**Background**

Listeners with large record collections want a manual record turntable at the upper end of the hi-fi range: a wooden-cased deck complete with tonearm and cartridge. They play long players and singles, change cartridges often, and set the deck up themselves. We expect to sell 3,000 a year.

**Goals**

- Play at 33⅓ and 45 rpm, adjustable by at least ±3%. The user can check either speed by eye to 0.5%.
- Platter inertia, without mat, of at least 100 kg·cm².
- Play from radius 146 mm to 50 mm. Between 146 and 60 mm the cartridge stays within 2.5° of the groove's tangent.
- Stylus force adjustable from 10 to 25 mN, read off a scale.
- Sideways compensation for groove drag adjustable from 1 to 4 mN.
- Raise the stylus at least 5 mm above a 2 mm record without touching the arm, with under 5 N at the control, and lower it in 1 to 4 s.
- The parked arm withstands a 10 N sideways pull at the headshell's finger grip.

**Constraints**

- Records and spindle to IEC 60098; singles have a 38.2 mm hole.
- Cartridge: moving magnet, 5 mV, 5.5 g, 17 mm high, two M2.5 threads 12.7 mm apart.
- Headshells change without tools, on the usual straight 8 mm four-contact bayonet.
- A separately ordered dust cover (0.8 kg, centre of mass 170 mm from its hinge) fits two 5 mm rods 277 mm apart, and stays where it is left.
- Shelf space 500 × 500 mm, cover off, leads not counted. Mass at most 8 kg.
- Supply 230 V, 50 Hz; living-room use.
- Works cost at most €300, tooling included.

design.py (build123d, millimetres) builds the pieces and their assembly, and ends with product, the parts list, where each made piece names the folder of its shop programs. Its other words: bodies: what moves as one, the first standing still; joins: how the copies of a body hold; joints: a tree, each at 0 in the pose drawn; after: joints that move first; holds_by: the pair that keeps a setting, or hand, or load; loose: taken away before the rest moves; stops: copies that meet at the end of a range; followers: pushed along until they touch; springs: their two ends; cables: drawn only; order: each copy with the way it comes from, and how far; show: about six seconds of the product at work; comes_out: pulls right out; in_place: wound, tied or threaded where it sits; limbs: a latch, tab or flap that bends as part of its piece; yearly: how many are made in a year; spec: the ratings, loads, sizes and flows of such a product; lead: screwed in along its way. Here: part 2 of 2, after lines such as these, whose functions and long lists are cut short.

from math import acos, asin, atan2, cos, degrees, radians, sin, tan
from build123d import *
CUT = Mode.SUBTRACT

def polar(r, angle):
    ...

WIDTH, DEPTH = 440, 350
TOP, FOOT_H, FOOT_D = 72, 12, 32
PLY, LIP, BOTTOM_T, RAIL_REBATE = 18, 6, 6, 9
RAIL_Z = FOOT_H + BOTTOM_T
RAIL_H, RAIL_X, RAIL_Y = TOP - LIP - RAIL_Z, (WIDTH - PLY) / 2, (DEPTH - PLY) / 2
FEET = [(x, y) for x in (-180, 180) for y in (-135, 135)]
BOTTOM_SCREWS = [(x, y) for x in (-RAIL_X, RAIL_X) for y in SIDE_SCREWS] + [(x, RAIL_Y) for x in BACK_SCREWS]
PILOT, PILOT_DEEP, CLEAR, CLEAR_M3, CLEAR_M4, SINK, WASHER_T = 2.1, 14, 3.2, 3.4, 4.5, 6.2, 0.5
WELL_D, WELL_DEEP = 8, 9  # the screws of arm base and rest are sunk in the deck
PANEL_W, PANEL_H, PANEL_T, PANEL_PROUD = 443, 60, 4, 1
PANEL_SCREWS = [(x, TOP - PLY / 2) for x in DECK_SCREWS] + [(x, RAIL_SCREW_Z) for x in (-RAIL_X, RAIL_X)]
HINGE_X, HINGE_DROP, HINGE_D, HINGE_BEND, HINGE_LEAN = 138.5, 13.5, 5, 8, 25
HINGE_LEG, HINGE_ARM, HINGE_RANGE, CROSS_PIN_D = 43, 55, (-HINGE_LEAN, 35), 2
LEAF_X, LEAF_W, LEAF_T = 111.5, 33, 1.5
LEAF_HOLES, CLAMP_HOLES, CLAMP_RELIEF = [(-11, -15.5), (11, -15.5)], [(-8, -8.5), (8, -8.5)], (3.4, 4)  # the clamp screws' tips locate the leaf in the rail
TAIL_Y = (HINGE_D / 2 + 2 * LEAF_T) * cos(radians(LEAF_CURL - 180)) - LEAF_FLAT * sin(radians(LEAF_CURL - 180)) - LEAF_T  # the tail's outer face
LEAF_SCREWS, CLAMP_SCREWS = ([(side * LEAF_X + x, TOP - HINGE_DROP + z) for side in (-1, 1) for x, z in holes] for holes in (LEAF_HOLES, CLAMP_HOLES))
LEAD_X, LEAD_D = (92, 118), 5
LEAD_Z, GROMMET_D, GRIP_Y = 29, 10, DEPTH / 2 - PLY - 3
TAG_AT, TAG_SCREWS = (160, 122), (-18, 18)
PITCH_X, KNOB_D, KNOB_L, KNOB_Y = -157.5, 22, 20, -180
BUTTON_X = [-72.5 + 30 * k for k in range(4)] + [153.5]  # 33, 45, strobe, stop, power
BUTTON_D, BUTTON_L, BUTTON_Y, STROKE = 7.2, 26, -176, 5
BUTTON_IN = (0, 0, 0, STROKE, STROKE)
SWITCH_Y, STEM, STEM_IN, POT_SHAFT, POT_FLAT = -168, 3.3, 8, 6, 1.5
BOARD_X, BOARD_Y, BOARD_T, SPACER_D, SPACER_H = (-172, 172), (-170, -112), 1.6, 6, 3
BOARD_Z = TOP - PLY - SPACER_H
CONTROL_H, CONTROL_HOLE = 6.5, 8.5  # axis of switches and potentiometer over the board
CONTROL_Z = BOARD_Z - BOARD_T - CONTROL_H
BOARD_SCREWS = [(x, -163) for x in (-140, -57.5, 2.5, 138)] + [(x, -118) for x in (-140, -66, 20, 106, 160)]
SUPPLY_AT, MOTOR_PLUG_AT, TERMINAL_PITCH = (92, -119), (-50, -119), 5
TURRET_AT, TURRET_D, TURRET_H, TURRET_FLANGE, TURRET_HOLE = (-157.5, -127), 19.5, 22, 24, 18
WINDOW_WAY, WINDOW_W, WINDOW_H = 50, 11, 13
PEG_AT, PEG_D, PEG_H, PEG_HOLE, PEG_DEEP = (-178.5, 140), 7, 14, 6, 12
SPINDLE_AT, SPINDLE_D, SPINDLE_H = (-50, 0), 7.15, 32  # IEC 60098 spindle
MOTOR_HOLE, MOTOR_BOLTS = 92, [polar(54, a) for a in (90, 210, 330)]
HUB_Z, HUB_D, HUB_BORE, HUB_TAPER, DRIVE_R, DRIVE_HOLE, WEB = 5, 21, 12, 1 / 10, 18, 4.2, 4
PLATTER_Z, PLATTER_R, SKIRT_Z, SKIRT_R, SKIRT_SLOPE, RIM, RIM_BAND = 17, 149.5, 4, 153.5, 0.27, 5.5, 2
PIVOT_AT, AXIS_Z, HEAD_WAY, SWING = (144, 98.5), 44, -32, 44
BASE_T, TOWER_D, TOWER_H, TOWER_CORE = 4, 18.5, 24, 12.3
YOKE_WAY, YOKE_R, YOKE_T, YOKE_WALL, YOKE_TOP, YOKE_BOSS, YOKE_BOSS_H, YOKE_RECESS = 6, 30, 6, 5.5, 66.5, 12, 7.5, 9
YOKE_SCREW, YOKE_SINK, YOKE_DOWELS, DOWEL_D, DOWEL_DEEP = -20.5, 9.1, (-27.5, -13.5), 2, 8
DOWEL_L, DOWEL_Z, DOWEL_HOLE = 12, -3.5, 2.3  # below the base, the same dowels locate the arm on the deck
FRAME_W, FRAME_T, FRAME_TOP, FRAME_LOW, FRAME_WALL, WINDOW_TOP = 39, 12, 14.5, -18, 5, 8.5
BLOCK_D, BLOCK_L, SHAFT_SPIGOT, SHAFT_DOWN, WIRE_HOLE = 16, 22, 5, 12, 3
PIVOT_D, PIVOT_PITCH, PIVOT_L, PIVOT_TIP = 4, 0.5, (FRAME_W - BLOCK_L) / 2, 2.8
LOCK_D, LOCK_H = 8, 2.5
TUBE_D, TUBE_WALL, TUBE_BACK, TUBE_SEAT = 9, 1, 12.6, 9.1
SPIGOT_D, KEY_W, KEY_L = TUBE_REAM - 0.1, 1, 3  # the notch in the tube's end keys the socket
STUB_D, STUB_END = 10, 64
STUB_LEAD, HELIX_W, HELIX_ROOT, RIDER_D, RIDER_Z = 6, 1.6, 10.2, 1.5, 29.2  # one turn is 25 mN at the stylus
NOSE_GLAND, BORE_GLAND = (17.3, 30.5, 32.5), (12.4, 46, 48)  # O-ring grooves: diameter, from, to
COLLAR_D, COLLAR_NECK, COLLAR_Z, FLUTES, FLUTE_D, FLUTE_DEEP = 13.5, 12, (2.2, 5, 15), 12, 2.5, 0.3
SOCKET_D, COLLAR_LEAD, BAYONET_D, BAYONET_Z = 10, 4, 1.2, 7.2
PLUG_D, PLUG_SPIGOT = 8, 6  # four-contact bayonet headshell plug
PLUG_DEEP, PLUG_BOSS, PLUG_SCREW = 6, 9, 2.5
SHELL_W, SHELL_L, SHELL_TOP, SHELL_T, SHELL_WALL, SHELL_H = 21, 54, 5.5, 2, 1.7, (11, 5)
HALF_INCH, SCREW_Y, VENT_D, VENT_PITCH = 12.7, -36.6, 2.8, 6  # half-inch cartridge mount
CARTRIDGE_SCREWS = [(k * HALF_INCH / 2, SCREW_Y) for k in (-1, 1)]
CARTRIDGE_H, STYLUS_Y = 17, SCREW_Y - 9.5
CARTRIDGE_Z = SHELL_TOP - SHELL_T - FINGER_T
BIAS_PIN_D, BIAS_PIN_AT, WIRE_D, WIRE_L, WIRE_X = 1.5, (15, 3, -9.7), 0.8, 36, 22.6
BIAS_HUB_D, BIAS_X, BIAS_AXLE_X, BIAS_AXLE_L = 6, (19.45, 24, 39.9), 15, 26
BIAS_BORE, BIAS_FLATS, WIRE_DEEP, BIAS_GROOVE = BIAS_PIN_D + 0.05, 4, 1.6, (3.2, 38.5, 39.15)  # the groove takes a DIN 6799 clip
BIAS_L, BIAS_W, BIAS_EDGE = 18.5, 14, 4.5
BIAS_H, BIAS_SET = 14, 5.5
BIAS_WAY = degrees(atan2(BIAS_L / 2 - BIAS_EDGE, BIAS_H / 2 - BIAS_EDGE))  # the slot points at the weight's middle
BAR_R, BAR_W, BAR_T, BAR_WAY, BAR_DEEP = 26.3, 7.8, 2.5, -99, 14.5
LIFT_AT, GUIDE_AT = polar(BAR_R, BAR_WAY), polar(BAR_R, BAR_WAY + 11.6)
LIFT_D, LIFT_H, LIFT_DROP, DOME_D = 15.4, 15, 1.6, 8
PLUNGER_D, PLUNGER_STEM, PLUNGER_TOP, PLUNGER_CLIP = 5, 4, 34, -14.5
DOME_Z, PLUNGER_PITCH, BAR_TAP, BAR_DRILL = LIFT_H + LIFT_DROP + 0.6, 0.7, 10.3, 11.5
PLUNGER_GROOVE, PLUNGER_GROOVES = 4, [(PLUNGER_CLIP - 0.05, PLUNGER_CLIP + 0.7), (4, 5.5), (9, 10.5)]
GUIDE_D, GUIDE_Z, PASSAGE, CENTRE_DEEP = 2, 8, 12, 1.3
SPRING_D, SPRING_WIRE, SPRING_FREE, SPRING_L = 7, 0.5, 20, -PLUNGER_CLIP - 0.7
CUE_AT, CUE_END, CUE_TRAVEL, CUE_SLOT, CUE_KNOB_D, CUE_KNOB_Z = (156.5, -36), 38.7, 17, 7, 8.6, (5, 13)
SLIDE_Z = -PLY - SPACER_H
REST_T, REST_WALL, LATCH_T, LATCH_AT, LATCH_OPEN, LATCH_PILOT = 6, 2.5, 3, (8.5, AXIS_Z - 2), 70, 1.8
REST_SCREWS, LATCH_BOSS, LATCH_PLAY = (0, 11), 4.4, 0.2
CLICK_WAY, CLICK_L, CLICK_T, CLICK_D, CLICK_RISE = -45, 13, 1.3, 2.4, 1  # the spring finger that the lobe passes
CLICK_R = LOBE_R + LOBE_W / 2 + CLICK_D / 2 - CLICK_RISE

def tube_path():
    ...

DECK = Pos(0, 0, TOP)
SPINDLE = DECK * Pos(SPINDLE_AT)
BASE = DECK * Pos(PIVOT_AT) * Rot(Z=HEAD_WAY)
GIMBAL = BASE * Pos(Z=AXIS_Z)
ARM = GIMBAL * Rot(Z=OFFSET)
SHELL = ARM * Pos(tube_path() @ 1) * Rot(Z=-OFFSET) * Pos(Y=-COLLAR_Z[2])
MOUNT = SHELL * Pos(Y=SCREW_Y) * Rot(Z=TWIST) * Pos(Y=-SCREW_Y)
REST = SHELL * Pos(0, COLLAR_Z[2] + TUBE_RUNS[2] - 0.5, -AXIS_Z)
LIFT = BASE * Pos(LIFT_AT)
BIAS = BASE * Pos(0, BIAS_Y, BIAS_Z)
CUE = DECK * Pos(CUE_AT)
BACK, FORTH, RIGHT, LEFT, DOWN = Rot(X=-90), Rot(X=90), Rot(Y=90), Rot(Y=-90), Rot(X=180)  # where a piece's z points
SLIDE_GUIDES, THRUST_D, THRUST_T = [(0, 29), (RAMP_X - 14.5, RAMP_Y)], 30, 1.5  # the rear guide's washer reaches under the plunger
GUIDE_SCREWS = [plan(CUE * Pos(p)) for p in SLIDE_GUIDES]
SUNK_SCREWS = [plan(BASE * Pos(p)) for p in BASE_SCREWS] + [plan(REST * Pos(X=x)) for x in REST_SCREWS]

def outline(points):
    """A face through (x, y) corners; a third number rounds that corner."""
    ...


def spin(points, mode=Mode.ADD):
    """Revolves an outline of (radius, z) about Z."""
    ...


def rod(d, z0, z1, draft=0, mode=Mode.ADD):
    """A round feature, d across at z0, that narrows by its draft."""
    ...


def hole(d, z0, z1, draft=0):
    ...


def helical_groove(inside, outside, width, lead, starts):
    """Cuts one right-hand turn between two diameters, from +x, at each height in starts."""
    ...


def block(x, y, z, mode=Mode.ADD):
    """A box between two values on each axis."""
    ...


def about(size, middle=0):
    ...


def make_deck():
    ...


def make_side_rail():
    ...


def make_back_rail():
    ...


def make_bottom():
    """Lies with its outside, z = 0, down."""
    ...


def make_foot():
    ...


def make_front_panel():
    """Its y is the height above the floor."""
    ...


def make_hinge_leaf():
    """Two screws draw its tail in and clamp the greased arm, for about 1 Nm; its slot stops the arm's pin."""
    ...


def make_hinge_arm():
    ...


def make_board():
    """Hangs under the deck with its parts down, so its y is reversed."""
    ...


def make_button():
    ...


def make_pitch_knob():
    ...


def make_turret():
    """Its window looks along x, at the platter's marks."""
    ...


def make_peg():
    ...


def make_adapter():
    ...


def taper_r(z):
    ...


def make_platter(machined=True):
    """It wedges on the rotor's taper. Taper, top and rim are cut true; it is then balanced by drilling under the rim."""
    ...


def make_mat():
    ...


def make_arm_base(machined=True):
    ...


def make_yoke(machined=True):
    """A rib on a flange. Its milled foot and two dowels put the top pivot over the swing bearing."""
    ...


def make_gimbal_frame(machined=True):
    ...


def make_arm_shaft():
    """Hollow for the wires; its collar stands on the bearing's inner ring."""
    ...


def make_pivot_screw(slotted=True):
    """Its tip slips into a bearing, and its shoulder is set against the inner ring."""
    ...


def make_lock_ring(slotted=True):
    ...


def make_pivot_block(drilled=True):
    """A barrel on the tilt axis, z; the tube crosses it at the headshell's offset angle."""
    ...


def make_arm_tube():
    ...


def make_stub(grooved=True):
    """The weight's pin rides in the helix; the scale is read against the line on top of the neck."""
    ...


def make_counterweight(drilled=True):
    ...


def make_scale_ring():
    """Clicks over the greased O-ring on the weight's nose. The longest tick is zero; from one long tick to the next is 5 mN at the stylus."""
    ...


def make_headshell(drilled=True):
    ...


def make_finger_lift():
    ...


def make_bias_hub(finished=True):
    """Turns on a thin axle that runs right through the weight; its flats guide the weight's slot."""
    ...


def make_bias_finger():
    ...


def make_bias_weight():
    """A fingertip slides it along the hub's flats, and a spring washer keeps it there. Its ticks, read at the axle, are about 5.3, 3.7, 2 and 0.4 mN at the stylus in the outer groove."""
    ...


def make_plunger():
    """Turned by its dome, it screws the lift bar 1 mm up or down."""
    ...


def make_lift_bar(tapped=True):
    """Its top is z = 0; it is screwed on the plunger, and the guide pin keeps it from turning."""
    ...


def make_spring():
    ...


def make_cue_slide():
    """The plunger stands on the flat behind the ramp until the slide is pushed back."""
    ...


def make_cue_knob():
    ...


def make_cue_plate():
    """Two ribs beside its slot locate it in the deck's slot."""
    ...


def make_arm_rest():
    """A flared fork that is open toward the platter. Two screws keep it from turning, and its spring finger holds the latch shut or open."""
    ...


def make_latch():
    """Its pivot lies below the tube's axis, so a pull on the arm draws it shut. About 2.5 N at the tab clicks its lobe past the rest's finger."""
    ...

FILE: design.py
# Bought parts
def make_ring(bore, outside, width):
    """A washer, spacer or bearing ring."""
    with BuildPart() as ring:
        rod(outside, 0, width)
        hole(bore, 0, width)
    return ring.part


def make_screw(d, length, head, high, kind="pan"):
    """A pan, countersunk or slotted screw."""
    r, h = d / 2, head / 2
    shank = [(0, -length), (r - 0.3, -length), (r, 0.5 - length)]
    with BuildPart() as screw:
        spin(shank + ([(r, -high), (h, 0), (0, 0)] if kind == "countersunk" else [(r, 0), (h, 0), (h, high, high / 3), (0, high)]))
        if kind == "slotted":
            block(about(head), about(0.6), (high / 2, high), CUT)
    return screw.part

def make_set_screw(d, length):
    with BuildPart() as screw:
        spin([(0, -length), (0.3 * d, -length), (d / 2, 0.2 * d - length), (d / 2, 0), (0, 0)])
    return screw.part


def make_nut(d, flats, high):
    with BuildPart() as nut:
        with BuildSketch():
            RegularPolygon(flats / 2, 6, major_radius=False)
        extrude(amount=high)
        hole(d, 0, high)
    return nut.part


def make_clip(groove, outside, thick):
    with BuildPart() as clip:
        add(make_ring(groove, outside, thick))
        block((0, outside), about(0.8 * groove), (0, thick), CUT)
    return clip.part


def make_pin(d, length):
    with BuildPart() as pin:
        rod(d, 0, length)
        chamfer(pin.edges().filter_by(GeomType.CIRCLE), d / 10)
    return pin.part


def make_o_ring(bore, cord):
    with BuildPart() as ring:
        Torus((bore + cord) / 2, cord / 2)
    return ring.part


def make_motor():
    with BuildPart() as motor:
        spin([(0, -42), (45, -42, 3), (45, 0), (60, 0), (60, 2), (5.02, 2), (5.02, -34), (0, -34)])
        with Locations(MOTOR_BOLTS):
            hole(CLEAR_M4, 0, 2)
    return motor.part


def make_rotor():
    r, disc, neck = SPINDLE_D / 2, HUB_Z - 0.8, PLATTER_Z - 0.3
    with BuildPart() as rotor:
        spin([(0, -34), (5, -34), (5, 2.5), (DRIVE_R + 4, 2.5), (DRIVE_R + 4, disc), (taper_r(disc), disc), (taper_r(neck), neck), (r, neck), (r, SPINDLE_H, 3.3), (0, SPINDLE_H)])
        with Locations((DRIVE_R, 0)):
            rod(DRIVE_HOLE - 0.2, disc, PLATTER_Z - 1)
    return rotor.part


def make_switch(keys):
    """One switch, or a bank of them on a frame whose latch bar lets each key release the others. Its z points at the user and its y at the board."""
    with BuildPart() as switch:
        block((keys[0] - 5, keys[-1] + 5), (-5, CONTROL_H), (-1.5, 0))
        with Locations([(x, 0) for x in keys]):
            block(about(10), (-5, CONTROL_H), (-24, 0))
            block(about(STEM + 0.1), about(STEM + 0.1), (-10 - STROKE, 0), CUT)
    return switch.part


def make_switch_stem():
    with BuildPart() as stem:
        block(about(STEM), about(STEM), (-10, SWITCH_Y - BUTTON_Y + STEM_IN))
    return stem.part


def make_pot():
    with BuildPart() as pot:
        block(about(9.5), (-4.85, CONTROL_H), (-10, 0))
        rod(7, 0, 10)
        hole(POT_SHAFT + 0.05, -6, 10)
    return pot.part


def make_pot_shaft():
    with BuildPart() as shaft:
        rod(POT_SHAFT, -6, 30)
        block((POT_FLAT, POT_SHAFT), about(POT_SHAFT), (18, 30), CUT)
    return shaft.part


def make_lamp():
    with BuildPart() as lamp:
        spin([(0, 0), (2.9, 0), (2.9, 24), (2.5, 24), (2.5, 32, 2.4), (0, 32)])
    return lamp.part


def make_socket():
    """Its slot and its key keep the plug upright; the collar is captive between its two flanges."""
    front, step, rear = COLLAR_Z
    with BuildPart() as socket:
        rod(COLLAR_NECK, front, step)
        rod(SOCKET_D, step, rear)
        rod(SOCKET_D + 1, rear - 0.5, rear)
        rod(SPIGOT_D, rear, rear + 10)
        block(about(KEY_W - 0.05), (-TUBE_D / 2, 0), (rear, rear + KEY_L - KEY_W))
        hole(PLUG_D + 0.05, 0, rear - 1)
        block(about(BAYONET_D + 0.05), (-PLUG_D, 0), (0, BAYONET_Z + 1.5), CUT)
    return socket.part


def make_collar():
    """Half a turn of its helical groove draws the plug's pin 2 mm in, against the sprung contacts."""
    step, rear, r, bore = COLLAR_Z[1] + 0.05, COLLAR_Z[2] - 0.55, COLLAR_D / 2, SOCKET_D / 2 + 0.05
    with BuildPart() as collar:
        spin([(bore, step), (r - 0.4, step), (r, step + 0.4), (r, rear - 0.4), (r - 0.4, rear), (bore, rear)])
        with PolarLocations(r + FLUTE_D / 2 - FLUTE_DEEP, FLUTES):
            hole(FLUTE_D, step, rear)
        helical_groove(SOCKET_D - 1, SOCKET_D + 1.4, BAYONET_D + 0.05, COLLAR_LEAD, [BAYONET_Z - 0.75 * COLLAR_LEAD])
    return collar.part


def make_plug():
    with BuildPart() as plug:
        rod(PLUG_SPIGOT - 0.04, -PLUG_DEEP, 0)
        rod(10.5, 0, COLLAR_Z[0])
        rod(PLUG_D, COLLAR_Z[0], COLLAR_Z[2] - 1)
        with GridLocations(2.6, 2.6, 2, 2):
            rod(1, -PLUG_DEEP, -PLUG_DEEP - 4)
        with Locations(Pos(Z=BAYONET_Z) * FORTH):
            rod(BAYONET_D, 0, SOCKET_D / 2 + 0.55)
    return plug.part


def make_cartridge():
    with BuildPart() as cartridge:
        extrude(Plane.YZ * outline([(-25, 0), (-49, 0), (-49, -10), (-45, -14.5), (-25, -13)]), 4.5, both=True)
        block(about(17), about(6, SCREW_Y), (-5, 0))
        with Locations(CARTRIDGE_SCREWS):
            hole(2.5, 0, -5)
        with Locations((0, STYLUS_Y)):
            rod(1.6, -12, -CARTRIDGE_H, 8)
        with Locations(Pos(0, -25, -6.5) * BACK), GridLocations(4, 4, 2, 2):
            rod(1.2, 0, 4)
    return cartridge.part

def make_tag_strip():
    with BuildPart() as strip:
        block(about(44), about(8), (0, 2.5))
        with GridLocations(6, 0, 5, 1):
            block(about(3), about(0.5), (2.5, 8))
        with Locations([(x, 0) for x in TAG_SCREWS]):
            hole(CLEAR, 0, 2.5)
    return strip.part


def make_grommet():
    with BuildPart() as grommet:
        rod(GROMMET_D, -PLY, 0)
        rod(GROMMET_D + 4, 0, 2)
        rod(GROMMET_D + 1.4, -PLY, -PLY - 3, 20)
        hole(LEAD_D - 0.2, -PLY - 3, 2)
    return grommet.part


def make_cord_grip():
    with BuildPart() as grip:
        add(make_ring(LEAD_D - 0.5, LEAD_D + 2, 3.6))
        block((LEAD_D / 2, LEAD_D / 2 + 5), about(5), (0, 5))
    return grip.part


def make_transformer():
    with BuildPart() as transformer:
        block((-70, 0), about(50), (0, 42))
        fillet(transformer.edges(), 4)
        with Locations([(x, 0) for x in about(19, -45)]):
            rod(4, 42, 61)
    return transformer.part


def make_din_plug():
    with BuildPart() as plug:
        spin([(0, 0), (4, 0), (8, 14), (8, 38), (6.5, 38), (6.5, 48), (0, 48)])
    return plug.part


KNUCKLE = Pos(0, DEPTH / 2 + LEAF_T + HINGE_D / 2, TOP - HINGE_DROP)
HINGE = KNUCKLE * Rot(X=-HINGE_LEAN)
LATCH = REST * Pos(LATCH_AT[0], -REST_T / 2, LATCH_AT[1]) * FORTH
PIVOTS = [GIMBAL * way * Pos(Z=z) for way, z in ((Rot(), FRAME_TOP), (LEFT, BLOCK_L / 2), (RIGHT, BLOCK_L / 2))]
TRANSFORMER_AT, DIN_AT = (-40, 300), (20, 345)

if __name__ == "__main__":
    tapping, wood_screw = make_screw(2.9, 16, 5.5, 2.4), make_screw(3, 20, 6, 1.5, "countersunk")
    washer, big_washer, nut = make_ring(3.2, 7, WASHER_T), make_ring(4.3, 9, 0.8), make_nut(4, 7, 3.2)
    inner_ring, outer_ring, spacer = make_ring(3, 4.3, 3), make_ring(4.4, 7, 3), make_ring(CLEAR, SPACER_D, SPACER_H)
    side_rail, foot, leaf, hinge_arm, pivot_screw = make_side_rail(), make_foot(), make_hinge_leaf(), make_hinge_arm(), make_pivot_screw()
    button, stem, grommet, bias_pin = make_button(), make_switch_stem(), make_grommet(), make_pin(BIAS_PIN_D, 20)
    motor_bolt, foot_bolt, base_screw = make_screw(4, 25, 8, 3.1), make_screw(4, 20, 8, 3.1), make_screw(3, 16, 5.6, 2.4)
    clamp_screw, cartridge_screw = make_screw(3, 8, 5.6, 2.4), make_screw(2.5, 8, 4.5, 1.8, "slotted")
    under = TOP - PLY
    assembly = Compound(children=[
        DECK * make_deck(),  # Deck-1
        *[Pos(x, 0, RAIL_Z) * side_rail for x in (-RAIL_X, RAIL_X)],  # Side rail
        Pos(0, RAIL_Y, RAIL_Z) * make_back_rail(),  # Back rail-1
        Pos(Z=FOOT_H) * make_bottom(),  # Bottom-1
        *[Pos(*p, FOOT_H) * foot for p in FEET],  # Foot
        *[Pos(*p, FOOT_H - 5) * DOWN * foot_bolt for p in FEET],  # Foot bolt
        *[Pos(*p, RAIL_Z) * big_washer for p in FEET],  # Large washer
        *[Pos(*p, RAIL_Z + 0.8) * make_nut(4, 7, 5) for p in FEET],  # Lock nut
        *[Pos(*p, FOOT_H) * DOWN * wood_screw for p in BOTTOM_SCREWS],  # Bottom screw
        Pos(Y=-DEPTH / 2 - PANEL_T) * FORTH * make_front_panel(),  # Front panel-1
        *[Pos(x, -DEPTH / 2 - PANEL_T, z) * FORTH * wood_screw for x, z in PANEL_SCREWS],  # Panel screw
        *[KNUCKLE * Pos(X=x) * leaf for x in (-LEAF_X, LEAF_X)],  # Hinge leaf
        *[HINGE * Pos(X=x) * Rot(Z=turn) * hinge_arm for x, turn in ((-HINGE_X, 180), (HINGE_X, 0))],  # Hinge arm
        *[HINGE * Pos(x, 0, -2) * make_pin(CROSS_PIN_D, 6) for x in (-LEAF_X, LEAF_X)],  # Cross pin
        *[Pos(x, DEPTH / 2 + LEAF_T, z) * BACK * tapping for x, z in LEAF_SCREWS],  # Leaf screw
        *[Pos(x, KNUCKLE.position.Y + TAIL_Y, z) * BACK * clamp_screw for x, z in CLAMP_SCREWS],  # Clamp screw
        *[Pos(x, DEPTH / 2, LEAD_Z) * BACK * grommet for x in LEAD_X],  # Grommet
        *[Pos(x, GRIP_Y, LEAD_Z) * FORTH * make_cord_grip() for x in LEAD_X],  # Cord grip
        Pos(TRANSFORMER_AT) * make_transformer(),  # Plug transformer-1
        Pos(*DIN_AT, 8) * LEFT * make_din_plug(),  # Audio plug-1
        Pos(*TAG_AT, under) * DOWN * make_tag_strip(),  # Tag strip-1
        *[Pos(TAG_AT[0] + x, TAG_AT[1], under - 2.5) * DOWN * tapping for x in TAG_SCREWS],  # Strip screw
        Pos(Z=BOARD_Z) * DOWN * make_board(),  # Board-1
        *[Pos(*p, BOARD_Z) * spacer for p in BOARD_SCREWS],  # Board spacer
        *[Pos(*p, BOARD_Z - BOARD_T) * DOWN * tapping for p in BOARD_SCREWS],  # Board screw
        Pos(0, SWITCH_Y, CONTROL_Z) * FORTH * make_switch(BUTTON_X[:-1]),  # Switch bank-1
        *[Pos(x, SWITCH_Y + y, CONTROL_Z) * FORTH * stem for x, y in zip(BUTTON_X[:-1], BUTTON_IN)],  # Bank stem
        Pos(BUTTON_X[-1], SWITCH_Y, CONTROL_Z) * FORTH * make_switch([0]),  # Switch-1
        Pos(BUTTON_X[-1], SWITCH_Y + BUTTON_IN[-1], CONTROL_Z) * FORTH * stem,  # Switch stem-1
        *[Pos(x, BUTTON_Y + y, CONTROL_Z) * FORTH * button for x, y in zip(BUTTON_X, BUTTON_IN)],  # Button
        Pos(PITCH_X, SWITCH_Y, CONTROL_Z) * FORTH * make_pot(),  # Potentiometer-1
        Pos(PITCH_X, SWITCH_Y, CONTROL_Z) * FORTH * make_pot_shaft(),  # Potentiometer shaft-1
        Pos(PITCH_X, KNOB_Y, CONTROL_Z) * FORTH * make_pitch_knob(),  # Pitch knob-1
        Pos(*TURRET_AT, BOARD_Z) * make_lamp(),  # Strobe lamp-1
        DECK * Pos(TURRET_AT) * Rot(Z=WINDOW_WAY) * make_turret(),  # Turret-1
        DECK * Pos(PEG_AT) * make_peg(),  # Peg-1
        DECK * Pos(PEG_AT) * make_adapter(),  # Adapter-1
        SPINDLE * make_motor(),  # Motor-1
        SPINDLE * make_rotor(),  # Motor rotor-1
        *[SPINDLE * Pos(*p, 2) * motor_bolt for p in MOTOR_BOLTS],  # Motor bolt
        *[SPINDLE * Pos(*p, -PLY) * DOWN * big_washer for p in MOTOR_BOLTS],  # Large washer
        *[SPINDLE * Pos(*p, -PLY - 0.8) * DOWN * nut for p in MOTOR_BOLTS],  # Nut
        SPINDLE * make_platter(),  # Platter-1
        SPINDLE * Pos(Z=PLATTER_Z) * make_mat(),  # Mat-1
        BASE * make_arm_base(),  # Arm base-1
        *[Pos(*p, under + WELL_DEEP) * DOWN * washer for p in SUNK_SCREWS],  # Washer
        *[Pos(*p, under + WELL_DEEP - WASHER_T) * DOWN * base_screw for p in SUNK_SCREWS[:3]],  # Base screw
        *[Pos(*p, under + WELL_DEEP - WASHER_T) * DOWN * tapping for p in SUNK_SCREWS[3:]],  # Rest screw
        BASE * Rot(Z=YOKE_WAY) * make_yoke(),  # Yoke-1
        BASE * Rot(Z=YOKE_WAY) * Pos(X=YOKE_SCREW) * DOWN * make_screw(4, 10, 8.96, 2.48, "countersunk"),  # Yoke screw-1
        *[BASE * Pos(*polar(x, YOKE_WAY), DOWEL_Z) * make_pin(DOWEL_D, DOWEL_L) for x in YOKE_DOWELS],  # Yoke dowel
        BASE * Pos(Z=TOWER_H) * DOWN * make_ring(8.3, 13, 5),  # Swing bearing outer-1
        BASE * Pos(Z=TOWER_H) * DOWN * make_ring(6, 8.2, 5),  # Swing bearing inner-1
        BASE * Pos(Z=TOWER_H) * make_arm_shaft(),  # Arm shaft-1
        GIMBAL * make_gimbal_frame(),  # Gimbal frame-1
        *[place * DOWN * outer_ring for place in PIVOTS],  # Pivot bearing outer
        *[place * DOWN * inner_ring for place in PIVOTS],  # Pivot bearing inner
        *[place * Rot(Z=-25) * pivot_screw for place in PIVOTS],  # Pivot screw
        BASE * Pos(Z=YOKE_TOP - LOCK_H) * Rot(Z=-25) * make_lock_ring(),  # Lock ring-1
        GIMBAL * RIGHT * make_pivot_block(),  # Pivot block-1
        ARM * make_arm_tube(),  # Arm tube-1
        ARM * Pos(Z=2.8) * make_pin(WIRE_HOLE, 5),  # Tube pin-1
        ARM * BACK * make_stub(),  # Stub-1
        ARM * BACK * make_counterweight(),  # Counterweight-1
        ARM * BACK * Pos(HELIX_ROOT / 2 + 0.1, 0, RIDER_Z) * RIGHT * make_pin(RIDER_D, 4),  # Weight pin-1
        ARM * BACK * Pos(Z=sum(BORE_GLAND[1:]) / 2) * make_o_ring(STUB_D, 1.5),  # Weight O-ring-1
        ARM * BACK * Pos(Z=sum(NOSE_GLAND[1:]) / 2) * make_o_ring(NOSE_GLAND[0], 1.5),  # Scale O-ring-1
        ARM * BACK * make_scale_ring(),  # Scale ring-1
        SHELL * BACK * make_socket(),  # Arm socket-1
        SHELL * BACK * make_plug(),  # Headshell plug-1
        SHELL * BACK * make_collar(),  # Collar-1
        SHELL * make_headshell(),  # Headshell-1
        SHELL * Pos(0, -PLUG_DEEP / 2, 0.02 - PLUG_SPIGOT / 2 - 3) * DOWN * make_set_screw(PLUG_SCREW, 3),  # Plug screw-1
        MOUNT * Pos(Z=CARTRIDGE_Z) * make_finger_lift(),  # Finger lift-1
        MOUNT * Pos(Z=CARTRIDGE_Z) * make_cartridge(),  # Cartridge-1
        *[MOUNT * Pos(*p, SHELL_TOP) * Rot(Z=turn) * cartridge_screw for p, turn in zip(CARTRIDGE_SCREWS, (120, 75))],  # Cartridge screw
        GIMBAL * Pos(BIAS_PIN_AT) * RIGHT * bias_pin,  # Bias pin-1
        BIAS * Pos(X=BIAS_AXLE_X) * RIGHT * make_pin(BIAS_PIN_D, BIAS_AXLE_L),  # Bias axle-1
        BIAS * RIGHT * make_bias_hub(),  # Bias hub-1
        BIAS * Pos(WIRE_X, 0, BIAS_HUB_D / 2 - WIRE_DEEP) * make_bias_finger(),  # Bias finger-1
        BIAS * Pos(X=BIAS_X[1]) * RIGHT * make_bias_weight(),  # Bias weight-1
        BIAS * Pos(X=BIAS_X[1] + BIAS_W) * RIGHT * make_ring(4.3, 8, 0.5),  # Bias spring-1
        BIAS * Pos(X=BIAS_GROOVE[1]) * RIGHT * make_clip(3.2, 7, 0.6),  # Bias clip-1
        BIAS * Pos(X=BIAS_X[2] + 0.15) * RIGHT * make_ring(BIAS_PIN_D - 0.05, 6, 0.25),  # Axle ring-1
        LIFT * make_plunger(),  # Plunger-1
        *[LIFT * Pos(Z=z0) * make_ring(PLUNGER_GROOVE, PLUNGER_D - 0.05, z1 - z0) for z0, z1 in PLUNGER_GROOVES[1:]],  # Damping fluid
        LIFT * Pos(Z=-SPRING_L) * make_spring(),  # Spring-1
        LIFT * Pos(Z=PLUNGER_CLIP) * make_clip(4, 9, 0.7),  # Plunger clip-1
        BASE * Pos(*GUIDE_AT, GUIDE_Z) * make_pin(GUIDE_D, 24),  # Guide pin-1
        GIMBAL * Pos(Z=-TUBE_D / 2) * make_lift_bar(),  # Lift bar-1
        CUE * Pos(Z=SLIDE_Z) * make_cue_slide(),  # Cue slide-1
        *[Pos(*p, TOP + SLIDE_Z) * spacer for p in GUIDE_SCREWS],  # Guide spacer
        Pos(*GUIDE_SCREWS[0], TOP + SLIDE_Z) * DOWN * big_washer,  # Guide washer-1
        Pos(*GUIDE_SCREWS[1], TOP + SLIDE_Z) * DOWN * make_ring(4.3, THRUST_D, THRUST_T),  # Thrust washer-1
        *[Pos(*p, TOP + SLIDE_Z - t) * DOWN * tapping for p, t in zip(GUIDE_SCREWS, (0.8, THRUST_T))],  # Guide screw
        CUE * make_cue_plate(),  # Cue plate-1
        CUE * Pos(Z=CUE_KNOB_Z[0]) * make_cue_knob(),  # Cue knob-1
        REST * make_arm_rest(),  # Arm rest-1
        LATCH * make_latch(),  # Latch-1
        LATCH * Pos(Z=LATCH_T + LATCH_PLAY) * make_ring(2.7, 6, WASHER_T),  # Latch washer-1
        LATCH * Pos(Z=LATCH_T + LATCH_PLAY + WASHER_T) * make_screw(2.2, 9.5, 4.2, 1.8),  # Latch screw-1
    ])


def made(name, material, finish, *threads):
    return name, {"folder": name.lower().replace(" ", "_"), "material": material, "finish": finish} | ({"threads": threads} if threads else {})


def thread(male, d, pitch, start, end, axis=(0, 0, 1), through=(0, 0, 0)):
    return {"male": male, "d": d, "pitch": pitch, "from": Vector(through) + Vector(axis) * start, "to": Vector(through) + Vector(axis) * end}


def copies(name, last, first=1):
    return [f"{name}-{k}" for k in range(first, last + 1)]


def at(place, *point):
    return list((place * Pos(*point)).position)


def way(place, *direction):
    return list((place * Pos(*direction)).position - place.position)


def put(names, side=None, travel=30):
    step = {"put": names if isinstance(names, list) else [names if names[-1].isdigit() or names[0] == "@" else names + "-1"]}
    return step | {"from": side, "travel": travel} if side else step


UP, BELOW, FRONT, REAR = [0, 0, 1], [0, 0, -1], [0, -1, 0], [0, 1, 0]
OUTWARD, INWARD = way(BASE, 1, 0, 0), way(BASE, -1, 0, 0)
AHEAD, ASTERN = way(SHELL, 0, -1, 0), way(ARM, 0, 1, 0)
KEYS = ["33", "45", "strobe", "stop", "power"]
PLAYING = {"latch": LATCH_OPEN, "swing": -25}
BLACK, STEEL = "black plastic", "free-cutting steel 11SMnPb30"
MOTOR = "direct-drive turntable motor 12 V 1.2 W with speed servo, 33 and 45 rpm"
SWITCH, POT = "latching push switch 30 V 1 A, 5 mm stroke, 3.3 mm stem", "potentiometer 1k, 9 mm, 6 mm D shaft 30 long"
BANK = "four-key push switch bank 30 V 1 A, 30 mm pitch, 5 mm stroke, 3.3 mm stems: keys 1, 2 and 4 interlocked, key 3 push-push"
CONNECTOR = "tonearm connector, 8 mm bayonet, four sprung contacts: socket with captive locking collar, and headshell plug"
STEMS = list(zip([*copies("Bank stem", 4), "Switch stem-1"], ["Switch bank-1"] * 4 + ["Switch-1"]))
CLICK = LATCH * Rot(Z=CLICK_WAY) * Pos(CLICK_R + (CLICK_D - CLICK_T) / 2, -CLICK_L)

product = {
    "name": "Record turntable",
    "yearly": 3000,

    "pieces": dict([
        made("Deck", "plywood", "walnut"), made("Side rail", "plywood", "walnut"), made("Back rail", "plywood", "walnut"),  # veneered and edged
        made("Bottom", "plywood", "black paint"), made("Foot", "rubber NR", "black rubber"),
        made("Front panel", "aluminium 6063-T6", "black anodised"),
        made("Hinge leaf", "structural steel S355", "blackened steel", *[thread(False, 3, 0.5, -HINGE_D / 2 - LEAF_T, -HINGE_D / 2, REAR, (x, 0, z)) for x, z in CLAMP_HOLES]),
        made("Hinge arm", "stainless steel 304", "stainless steel"), made("Board", "FR4", "green"),
        made("Button", "ABS", BLACK), made("Pitch knob", "ABS", BLACK), made("Turret", "ABS", BLACK), made("Adapter", "ABS", BLACK),
        made("Peg", "aluminium 6061-T6", "black anodised"), made("Platter", "aluminium A380", "black paint"),
        made("Mat", "rubber NR", "#5c5c58 rubber"), made("Arm base", "zinc", "black paint"), made("Arm shaft", "brass C360", "brass"),
        made("Yoke", "zinc", "black paint", thread(False, PIVOT_D, PIVOT_PITCH, YOKE_TOP - YOKE_BOSS_H, YOKE_TOP - LOCK_H)),
        made("Gimbal frame", "zinc", "black paint", *[thread(False, PIVOT_D, PIVOT_PITCH, FRAME_W / 2 - FRAME_WALL, FRAME_W / 2, (x, 0, 0)) for x in (-1, 1)]),
        made("Pivot screw", STEEL, "nickel", thread(True, PIVOT_D, PIVOT_PITCH, 0, PIVOT_L)),
        made("Lock ring", "brass C360", "nickel", thread(False, PIVOT_D, PIVOT_PITCH, 0, LOCK_H)),
        made("Stub", STEEL, "chrome"), made("Counterweight", STEEL, "#3c3a38 paint"),
        made("Pivot block", "aluminium 6061-T6", "black anodised"), made("Arm tube", "aluminium 6063-T6", "aluminium"),
        made("Scale ring", "ABS", BLACK), made("Headshell", "aluminium A380", "#2c2c2a paint"),
        made("Finger lift", "aluminium 5052-H32", "aluminium"), made("Bias hub", "brass C360", "brass"),
        made("Bias finger", "stainless spring steel 301", "stainless steel"), made("Bias weight", "zinc", "dark grey paint"),
        made("Plunger", "brass C360", "chrome", thread(True, PLUNGER_STEM, PLUNGER_PITCH, DOME_Z + 5, PLUNGER_TOP)),
        made("Lift bar", "ABS", "#4a4a48 plastic", thread(False, PLUNGER_STEM, PLUNGER_PITCH, -BAR_DEEP, BAR_TAP - BAR_DEEP, through=LIFT_AT)),
        made("Spring", "stainless steel 304", "stainless steel"),
        made("Cue slide", "acetal (POM)", BLACK), made("Cue knob", "ABS", BLACK), made("Cue plate", "ABS", "#2c2c2a plastic"),
        made("Arm rest", "PA6-GF30", BLACK), made("Latch", "acetal (POM)", BLACK),
    ]) | {name: {"bought": size} for size, names in {
        "ISO7045 M4x20": ["Foot bolt"], "ISO10511 M4": ["Lock nut"], "ISO7045 M3x16": ["Base screw"],
        "ISO7045 M4x25": ["Motor bolt"], "ISO7089 M4": ["Large washer", "Guide washer"], "ISO7089 M3": ["Washer"],
        "ISO4032 M4": ["Nut"], "ISO7045 M3x8": ["Clamp screw"], "WOOD 3x20": ["Bottom screw", "Panel screw"], "ISO10642 M4x10": ["Yoke screw"],
        "TAPPING 2.9x16": ["Leaf screw", "Strip screw", "Board screw", "Rest screw", "Guide screw"], "TAPPING 2.2x9.5": ["Latch screw"],
        "BEARING 686": ["Swing bearing outer", "Swing bearing inner"], "BEARING 683": ["Pivot bearing outer", "Pivot bearing inner"],
        "ORING 10x1.5": ["Weight O-ring"], "ISO2338 2x24": ["Guide pin"], "ISO2338 2x12": ["Yoke dowel"],
        "DIN6799 3.2": ["Bias clip"], "DIN6799 4": ["Plunger clip"], "ISO7089 M2.5": ["Latch washer"], "ISO4026 M2.5x3": ["Plug screw"],
    }.items() for name in names} | {
        "Motor": {"bought": MOTOR, "finish": "zinc steel", "material": "steel", "grams": 600},
        "Motor rotor": {"bought": MOTOR, "finish": "stainless steel", "material": "steel", "grams": 62},
        "Switch bank": {"bought": BANK, "finish": BLACK, "material": "PA6", "grams": 24},
        "Bank stem": {"bought": BANK, "finish": BLACK, "material": "acetal (POM)", "grams": 0.5},
        "Switch": {"bought": SWITCH, "finish": BLACK, "material": "PA6", "grams": 4},
        "Switch stem": {"bought": SWITCH, "finish": BLACK, "material": "acetal (POM)", "grams": 0.5},
        "Potentiometer": {"bought": POT, "finish": "zinc steel", "material": "steel", "grams": 5},
        "Potentiometer shaft": {"bought": POT, "finish": "aluminium", "material": "aluminium", "grams": 2},
        "Strobe lamp": {"bought": "LED 5 mm orange diffused 2 V 50 mA on a 24 mm stand-off", "finish": "orange plastic", "material": "epoxy", "grams": 1},
        "Board spacer": {"bought": "nylon spacer 6 x 3.2 x 3", "finish": "white plastic", "material": "PA6", "grams": 0.1},
        "Guide spacer": {"bought": "brass spacer 6 x 3.2 x 3", "finish": "brass", "material": "brass", "grams": 0.5},
        "Bias spring": {"bought": "curved spring washer 4.3 x 8, strip 0.15, free 0.8, 6 N at 0.5 mm", "finish": "stainless steel", "material": "stainless spring steel 301"},
        "Scale O-ring": {"bought": "O-ring 17 x 1.5, soft silicone 40 Shore A", "finish": "red rubber", "material": "silicone"},  # the ring turns with about 20 Nmm
        "Axle ring": {"bought": "push-on retaining ring for a 1.5 mm shaft", "finish": "blackened steel", "material": "spring steel"},
        "Damping fluid": {"bought": "silicone damping fluid 500 000 cSt", "finish": "clear", "material": "silicone", "grams": 0.01},  # the stylus sinks in about 2 s
        **{name: {"bought": f"hardened dowel pin ISO 8734 1.5x{length}", "finish": "stainless steel", "material": "steel"}
           for name, length in (("Bias pin", 20), ("Weight pin", 4))},
        "Bias axle": {"bought": f"hardened and ground steel pin 1.5 m6, cut to {BIAS_AXLE_L}", "finish": "stainless steel", "material": "steel"},
        "Thrust washer": {"bought": "mudguard washer 4.3 x 30 x 1.5", "finish": "zinc steel", "material": "steel"},
        "Cord grip": {"bought": "cable tie 3.6 wide, pulled tight on the cord", "finish": BLACK, "material": "PA6", "grams": 0.3},
        **{name: {"bought": f"slotted spring pin ISO 8752 {size}", "finish": "blackened steel", "material": "spring steel"}
           for name, size in (("Cross pin", "2x6"), ("Tube pin", "3x5"))},
        "Grommet": {"bought": "strain relief grommet for 5 mm cord, 10 mm hole", "finish": "black rubber", "material": "rubber", "grams": 2},
        "Plug transformer": {"bought": "plug-top transformer 230 V to 16 V AC 5 VA with thermal fuse", "finish": BLACK, "material": "ABS", "grams": 250},
        "Audio plug": {"bought": "five-pin DIN plug", "finish": BLACK, "material": "PVC", "grams": 10},
        "Tag strip": {"bought": "solder tag terminal strip, 5 lugs", "finish": "brown plastic", "material": "bakelite", "grams": 2},
        "Arm socket": {"bought": CONNECTOR, "finish": "chrome", "material": "aluminium", "grams": 2.5},
        "Collar": {"bought": CONNECTOR, "finish": "chrome", "material": "aluminium", "grams": 1.5},
        "Headshell plug": {"bought": CONNECTOR, "finish": "brass", "material": "aluminium", "grams": 2.7},
        "Cartridge": {"bought": "moving-magnet cartridge, half-inch mount, 5 mV", "finish": BLACK, "material": "ABS", "grams": 5.5,
                      "threads": [thread(False, 2.5, 0.45, 0, -5, through=p) for p in CARTRIDGE_SCREWS]},
        "Cartridge screw": {"bought": "slotted cheese-head screw ISO 1207 M2.5x8", "finish": "nickel", "material": "brass", "grams": 0.5,
                            "threads": [thread(True, 2.5, 0.45, 0, -8)]},
    },
    "bodies": {
        "plinth": ["Deck-1"],
        "platter": ["Motor rotor-1", "Platter-1", "Mat-1"],
        "gimbal": ["Gimbal frame-1", "Arm shaft-1", "Swing bearing inner-1", "Pivot bearing outer-1", "Bias pin-1",
                   *copies("Pivot screw", 3, 2), *copies("Pivot bearing inner", 3, 2)],
        "arm": ["Arm tube-1", "Tube pin-1", "Pivot block-1", *copies("Pivot bearing outer", 3, 2), "Stub-1", "Arm socket-1", "Headshell plug-1", "Collar-1",
                "Headshell-1", "Plug screw-1", "Finger lift-1", "Cartridge-1", *copies("Cartridge screw", 2)],  # the collar stays locked
        "weight": ["Counterweight-1", "Weight pin-1", "Weight O-ring-1", "Scale O-ring-1"],
        "scale": ["Scale ring-1"],
        "bias lever": ["Bias hub-1", "Bias finger-1", "Bias spring-1", "Bias clip-1"],
        "bias weight": ["Bias weight-1"],
        "plunger": ["Plunger-1", "Plunger clip-1", "Lift bar-1", *copies("Damping fluid", 2)],
        "cue slide": ["Cue slide-1", "Cue knob-1"],
        "latch": ["Latch-1"],
        "adapter": ["Adapter-1"],
        "pitch knob": ["Pitch knob-1", "Potentiometer shaft-1"],
        **{f"{key} button": [f"Button-{k + 1}", STEMS[k][0]] for k, key in enumerate(KEYS)},
        **{f"cover arm {k}": [f"Hinge arm-{k}", f"Cross pin-{k}"] for k in (1, 2)},
    },
    "joins": [
        *[[rail, "Deck-1", "glue"] for rail in ("Side rail-1", "Side rail-2", "Back rail-1")],
        *[[rail, "Back rail-1", "glue"] for rail in copies("Side rail", 2)],
        *[[piece, "Deck-1", "glue"] for piece in ("Peg-1", "Turret-1", "Cue plate-1")],
        *[join for k in (1, 2) for join in ([f"Grommet-{k}", "Back rail-1", "snap"], [f"Cross pin-{k}", f"Hinge arm-{k}", "press"])],
        *[[part, "Board-1", "solder"] for part in ("Switch bank-1", "Switch-1", "Potentiometer-1", "Strobe lamp-1")],
        *[[f"Button-{k}", stem, "press"] for k, (stem, _) in enumerate(STEMS, 1)],
        ["Pitch knob-1", "Potentiometer shaft-1", "press"], ["Platter-1", "Motor rotor-1", "rests"], ["Mat-1", "Platter-1", "rests"],
        ["Swing bearing outer-1", "Arm base-1", "press"], ["Arm shaft-1", "Gimbal frame-1", "press"],
        *[[pin, "Arm base-1", "press"] for pin in (*copies("Yoke dowel", 2), "Bias axle-1")], ["Axle ring-1", "Bias axle-1", "press"],
        ["Pivot bearing outer-1", "Gimbal frame-1", "press"], *[[ring, "Pivot block-1", "press"] for ring in copies("Pivot bearing outer", 3, 2)],
        *[[screw, "Gimbal frame-1", "glue"] for screw in copies("Pivot screw", 3, 2)],  # thread locker, once the play is set
        ["Arm tube-1", "Pivot block-1", "glue"], ["Stub-1", "Arm tube-1", "glue"], ["Arm socket-1", "Arm tube-1", "glue"],
        ["Tube pin-1", "Pivot block-1", "press"], ["Weight pin-1", "Counterweight-1", "press"],
        ["Bias pin-1", "Gimbal frame-1", "press"], ["Bias finger-1", "Bias hub-1", "solder"],
        ["Guide pin-1", "Arm base-1", "press"], ["Cue knob-1", "Cue slide-1", "press"],
        ["Lift bar-1", "Plunger-1", "glue"],  # a drop of lacquer on the thread, once the lift is set
    ],
    "joints": [
        {"name": "play", "type": "hinge", "on": "plinth", "moves": "platter", "at": at(SPINDLE, 0, 0, 0), "axis": BELOW},
        {"name": "latch", "type": "hinge", "on": "plinth", "moves": "latch", "at": at(LATCH, 0, 0, 0), "axis": way(LATCH, 0, 0, -1),
         "range": [0, LATCH_OPEN], "holds_by": ["Arm rest-1", "Latch-1"]},
        {"name": "swing", "type": "hinge", "on": "plinth", "moves": "gimbal", "at": at(GIMBAL, 0, 0, 0), "axis": UP, "range": [-SWING, 0],
         "after": {"latch": LATCH_OPEN}, "holds_by": "hand"},
        {"name": "tilt", "type": "hinge", "on": "gimbal", "moves": "arm", "at": at(GIMBAL, 0, 0, 0), "axis": INWARD, "range": [-2.3, 29],
         "after": PLAYING},  # the stylus meets a record at -1.9, and the bare mat just past the range
        {"name": "force", "type": "screw", "on": "arm", "moves": "weight", "at": at(ARM, 0, 0, 0), "axis": ASTERN, "pitch": STUB_LEAD,
         "range": [-185, 810], "comes_out": True, "holds_by": ["Weight O-ring-1", "Stub-1"]},
        {"name": "zero", "type": "hinge", "on": "weight", "moves": "scale", "at": at(ARM, 0, 0, 0), "axis": ASTERN, "holds_by": ["Scale O-ring-1", "Scale ring-1"]},
        {"name": "bias", "type": "hinge", "on": "plinth", "moves": "bias lever", "at": at(BIAS, 0, 0, 0), "axis": OUTWARD, "range": [0, 52]},
        {"name": "bias setting", "type": "slide", "on": "bias lever", "moves": "bias weight", "at": at(BIAS, BIAS_X[1], 0, 0), "axis": way(BIAS * RIGHT, *polar(-1, BIAS_WAY), 0),
         "range": [0, BIAS_SET], "holds_by": ["Bias spring-1", "Bias weight-1"]},
        {"name": "cue", "type": "slide", "on": "plinth", "moves": "cue slide", "at": at(CUE, 0, 0, SLIDE_Z), "axis": REAR, "range": [0, CUE_TRAVEL],
         "after": PLAYING, "holds_by": ["Plunger-1", "Cue slide-1"]},
        {"name": "lift", "type": "slide", "on": "plinth", "moves": "plunger", "at": at(LIFT, 0, 0, 0), "axis": UP, "range": [-LIFT_DROP, 0]},
        {"name": "adapter", "type": "slide", "on": "plinth", "moves": "adapter", "at": [*PEG_AT, TOP], "axis": UP, "range": [0, PEG_H + 2], "loose": True},
        {"name": "pitch", "type": "hinge", "on": "plinth", "moves": "pitch knob", "at": [PITCH_X, SWITCH_Y, CONTROL_Z], "axis": REAR, "range": [-150, 150],
         "holds_by": ["Potentiometer shaft-1", "Potentiometer-1"]},
        # 33, 45 and stop release each other inside the bank
        *[{"name": key, "type": "slide", "on": "plinth", "moves": f"{key} button", "at": [x, SWITCH_Y, CONTROL_Z], "axis": REAR, "range": [-y, STROKE - y],
           "holds_by": list(pair)} for key, x, y, pair in zip(KEYS, BUTTON_X, BUTTON_IN, STEMS)],
        *[{"name": f"cover {k}", "type": "hinge", "on": "plinth", "moves": f"cover arm {k}", "at": at(HINGE, x, 0, 0), "axis": [-1, 0, 0], "range": HINGE_RANGE,
           "holds_by": [f"Hinge arm-{k}", f"Hinge leaf-{k}"]} for k, x in ((1, -LEAF_X), (2, LEAF_X))],
    ],
    "stops": [
        {"joint": "swing", "at": 0, "between": ["Arm tube-1", "Arm rest-1"]},
        {"joint": "swing", "at": -SWING, "between": ["Gimbal frame-1", "Arm base-1"]},
        {"joint": "latch", "at": 0, "between": ["Latch-1", "Arm tube-1"]},
        {"joint": "latch", "at": LATCH_OPEN, "between": ["Latch-1", "Arm rest-1"]},
        *[{"joint": "cue", "at": end, "between": ["Cue slide-1", "Guide spacer-1"]} for end in (0, CUE_TRAVEL)],
        *[{"joint": f"cover {k}", "at": end, "between": [f"Cross pin-{k}", f"Hinge leaf-{k}"]} for k in (1, 2) for end in HINGE_RANGE],
    ],
    "limbs": [{"name": "click", "of": "Arm rest-1", "box": [[TUBE_D / 2 + REST_WALL + 0.05, -REST_T - 1, 25], [20, 1, LATCH_AT[1] - 3.1]],
               "at": at(CLICK, 0, 0, 0), "axis": way(LATCH, 0, 0, -1), "range": [0, 5]}],
    "followers": [
        {"joint": "click", "between": ["Arm rest-1", "Latch-1"], "toward": -1},
        {"joint": "lift", "between": ["Plunger-1", "Cue slide-1"], "toward": -1},
        {"joint": "tilt", "between": ["Arm tube-1", "Lift bar-1"], "toward": -1},
        {"joint": "bias", "between": ["Bias finger-1", "Bias pin-1"], "toward": -1},
    ],
    "springs": [{"copy": "Spring-1", "from": ["plunger", at(LIFT, 0, 0, -SPRING_L)], "to": ["plinth", at(LIFT, 0, 0, 0)]}],
    "cables": [
        {"d": LEAD_D, "finish": "black rubber", "through": [  # two cores, one to each supply terminal
            ["plinth", [SUPPLY_AT[0], SUPPLY_AT[1] + 4, BOARD_Z - 5], REAR], ["plinth", [LEAD_X[0], GRIP_Y - 6, LEAD_Z], REAR],
            ["plinth", [LEAD_X[0], DEPTH / 2 + 4, LEAD_Z], REAR], ["plinth", [53, 228, 8], [-1, 0.5, -0.2]], ["plinth", [16, 246, LEAD_D / 2], [-1, 0.6, 0]],
            ["plinth", [*TRANSFORMER_AT, 12], [-1, 0, 0]]]},
        {"d": LEAD_D, "finish": "black rubber", "through": [  # two screened pairs and the arm's earth, one to each tag
            ["plinth", [*TAG_AT, TOP - PLY - 8], BELOW], ["plinth", [LEAD_X[1], GRIP_Y - 6, LEAD_Z], REAR],
            ["plinth", [LEAD_X[1], DEPTH / 2 + 4, LEAD_Z], REAR], ["plinth", [93, 227, 8], [-1, 0.9, -0.2]], ["plinth", [62, 265, LEAD_D / 2], [-0.3, 1, 0]],
            ["plinth", [*DIN_AT, 8], [-1, 0, 0]]]},
        *[{"d": 1.4, "finish": f"{colour} plastic", "through": [
            ["plinth", [MOTOR_PLUG_AT[0] + k * TERMINAL_PITCH, MOTOR_PLUG_AT[1] + 4, BOARD_Z - 5], REAR], ["plinth", at(SPINDLE, 2 * k, -45, -32), REAR]]}
          for colour, k in (("yellow", -1), ("black", 0), ("red", 1))],
        {"d": 1.2, "finish": "grey plastic", "through": [  # four signal wires and an earth, sleeved against the edges of the holes
            ["arm", at(SHELL, 0, COLLAR_Z[2] + 10, 0), way(SHELL, 0, 1, 0)],
            *[["arm", at(ARM, tube_path() @ (k / 12)), way(ARM, -(tube_path() % (k / 12)))] for k in range(11, 0, -1)],
            ["arm", at(GIMBAL, 0, 0, -4), BELOW], ["gimbal", at(BASE, 0, 0, TOWER_H), BELOW], ["plinth", at(BASE, 0, 0, -PLY), BELOW],
            ["plinth", [*TAG_AT, TOP - PLY - 7], REAR]]},
        *[{"d": 0.9, "finish": f"{colour} plastic", "through": [
            ["arm", at(MOUNT, 2 * x, -21, CARTRIDGE_Z - 6.5 + 2 * z), way(MOUNT, 0, 1, 0)], ["arm", at(SHELL, 1.3 * x, -PLUG_DEEP - 4, 1.3 * z), way(SHELL, 0, 1, 0)]]}
          for colour, x, z in (("white", -1, 1), ("red", 1, 1), ("blue", -1, -1), ("green", 1, -1))],
    ],
    "order": [
        put("Deck"), put("Back rail", REAR), put("Side rail-1", [-1, 0, 0]), put("Side rail-2", [1, 0, 0]),
        *[{"group": f"hinge {k}", "steps": [put(f"Hinge leaf-{k}"), put(f"Hinge arm-{k}", [side, 0, 0], 45), put(f"Cross pin-{k}", way(HINGE, 0, 0, 1), 10),
                                            put(copies("Clamp screw", 2 * k, 2 * k - 1), REAR)]} for k, side in ((1, -1), (2, 1))],
        put("@hinge 1", REAR), put("@hinge 2", REAR), put(copies("Leaf screw", 4), REAR), put(copies("Grommet", 2), REAR),
        put(["Peg-1", "Turret-1", "Cue plate-1"], UP),
        put(["Motor-1", "Motor rotor-1"], UP, 60), put(copies("Motor bolt", 3), UP), put(copies("Large washer", 7, 5), BELOW), put(copies("Nut", 3), BELOW),
        {"group": "gimbal", "steps": [
            put("Gimbal frame"), put("Arm shaft", BELOW), put(["Pivot bearing outer-1", "Pivot bearing inner-1"], UP), put("Bias pin", OUTWARD),
            {"group": "block", "steps": [put("Pivot block"), put("Arm tube", way(ARM, 0, -1, 0)), put("Tube pin", UP),
                                         put(["Pivot bearing outer-2", "Pivot bearing inner-2"], INWARD),
                                         put(["Pivot bearing outer-3", "Pivot bearing inner-3"], OUTWARD)]},
            put("@block", AHEAD), put("Pivot screw-2", INWARD), put("Pivot screw-3", OUTWARD),
            put("Stub", ASTERN)]},
        {"group": "tonearm", "steps": [
            put("Arm base"), put(["Swing bearing outer-1", "Swing bearing inner-1", "Guide pin-1", *copies("Yoke dowel", 2)], UP), put("Bias axle", OUTWARD),
            {"group": "lift", "steps": [put("Plunger"), put("Lift bar", UP), put(copies("Damping fluid", 2)) | {"in_place": "poured"}]}, put("@lift", UP, 45),
            put("Spring", BELOW), put("Plunger clip", INWARD, 12), put("@gimbal", UP, 40), put("Yoke") | {"path": [[0, 0, 5], way(BASE * Rot(Z=YOKE_WAY), -45, 0, 0)]},
            put("Yoke screw", BELOW), put("Pivot screw-1", UP), put("Lock ring", UP),
            {"group": "bias", "steps": [put("Bias hub"), put("Bias finger", UP), put("Bias weight", OUTWARD), put("Bias spring", OUTWARD), put("Bias clip", UP, 8)]},
            put("@bias", OUTWARD), put("Axle ring", OUTWARD),
            {"group": "weight", "steps": [put("Counterweight"), put("Weight pin", way(ARM, 1, 0, 0)), put("Weight O-ring", ASTERN),
                                          put("Scale O-ring", way(ARM, 0, -1, 0)), put("Scale ring", way(ARM, 0, -1, 0))]},
            put("@weight", ASTERN, 55) | {"lead": STUB_LEAD, "at": at(ARM, 0, 0, 0)}]},
        put("@tonearm", UP, 60), put("Arm rest", OUTWARD), put(copies("Washer", 5), BELOW), put([*copies("Base screw", 3), *copies("Rest screw", 2)], BELOW),
        put("Latch", AHEAD, 40), put("Latch washer", AHEAD, 10), put("Latch screw", AHEAD, 12),
        {"group": "head", "steps": [
            put("Headshell"), put(["Arm socket-1", "Collar-1", "Headshell plug-1"], way(SHELL, 0, 1, 0)), put("Plug screw", BELOW, 10),
            put("Finger lift", BELOW), put("Cartridge", BELOW), put(copies("Cartridge screw", 2), UP)]},
        put("@head", AHEAD),
        put("Cue slide", BELOW, 40), put(copies("Guide spacer", 2), BELOW), put(["Guide washer-1", "Thrust washer-1"], BELOW), put(copies("Guide screw", 2), BELOW),
        put("Cue knob", UP, 10), put("Tag strip", BELOW), put(copies("Strip screw", 2), BELOW),
        {"group": "board", "steps": [put("Board"), put(["Switch bank-1", *copies("Bank stem", 4)], BELOW), put(["Switch-1", "Switch stem-1"], BELOW),
                                     put(["Potentiometer-1", "Potentiometer shaft-1"], BELOW), put("Strobe lamp", UP)]},
        put(copies("Board spacer", len(BOARD_SCREWS)), BELOW), put("@board", BELOW, 50), put(copies("Board screw", len(BOARD_SCREWS)), BELOW),
        put(copies("Cord grip", 2)) | {"in_place": "tied"},
        put("Front panel", FRONT), put(copies("Panel screw", 6), FRONT), put([*copies("Button", 5), "Pitch knob-1"], FRONT),
        {"group": "bottom", "steps": [put("Bottom"), put(copies("Foot", 4), BELOW), put(copies("Foot bolt", 4), BELOW),
                                      put(copies("Large washer", 4), UP), put(copies("Lock nut", 4), UP)]},
        put("@bottom", BELOW), put(copies("Bottom screw", 8), BELOW),
        put("Platter", UP), put("Mat", UP), put("Adapter", UP), put(["Plug transformer-1", "Audio plug-1"], UP),
    ],

    "show": [
        {"move": {"33": STROKE, "strobe": STROKE, "stop": -STROKE, "latch": LATCH_OPEN}, "light": True, "seconds": 0.6},
        {"move": {"swing": -16, "play": 240}, "seconds": 1.2, "steady": True},
        {"move": {"cue": CUE_TRAVEL, "play": 440}, "seconds": 1, "steady": True},
        {"move": {"swing": -38, "play": 940}, "seconds": 2.5, "steady": True},
        {"move": {"cue": 0, "play": 1080}, "seconds": 0.7, "steady": True},
        {"move": {"swing": 0, "stop": 0, "33": 0}, "seconds": 1},
    ],
    "spec": {"size": [PANEL_W, None, None], "volts": 16, "watts": 3, "loads": [{"joint": "swing", "newtons": 10}],
             "work": [{"drive": "cue", "by": "finger", "out": "lift", "travel": LIFT_DROP}]},
}
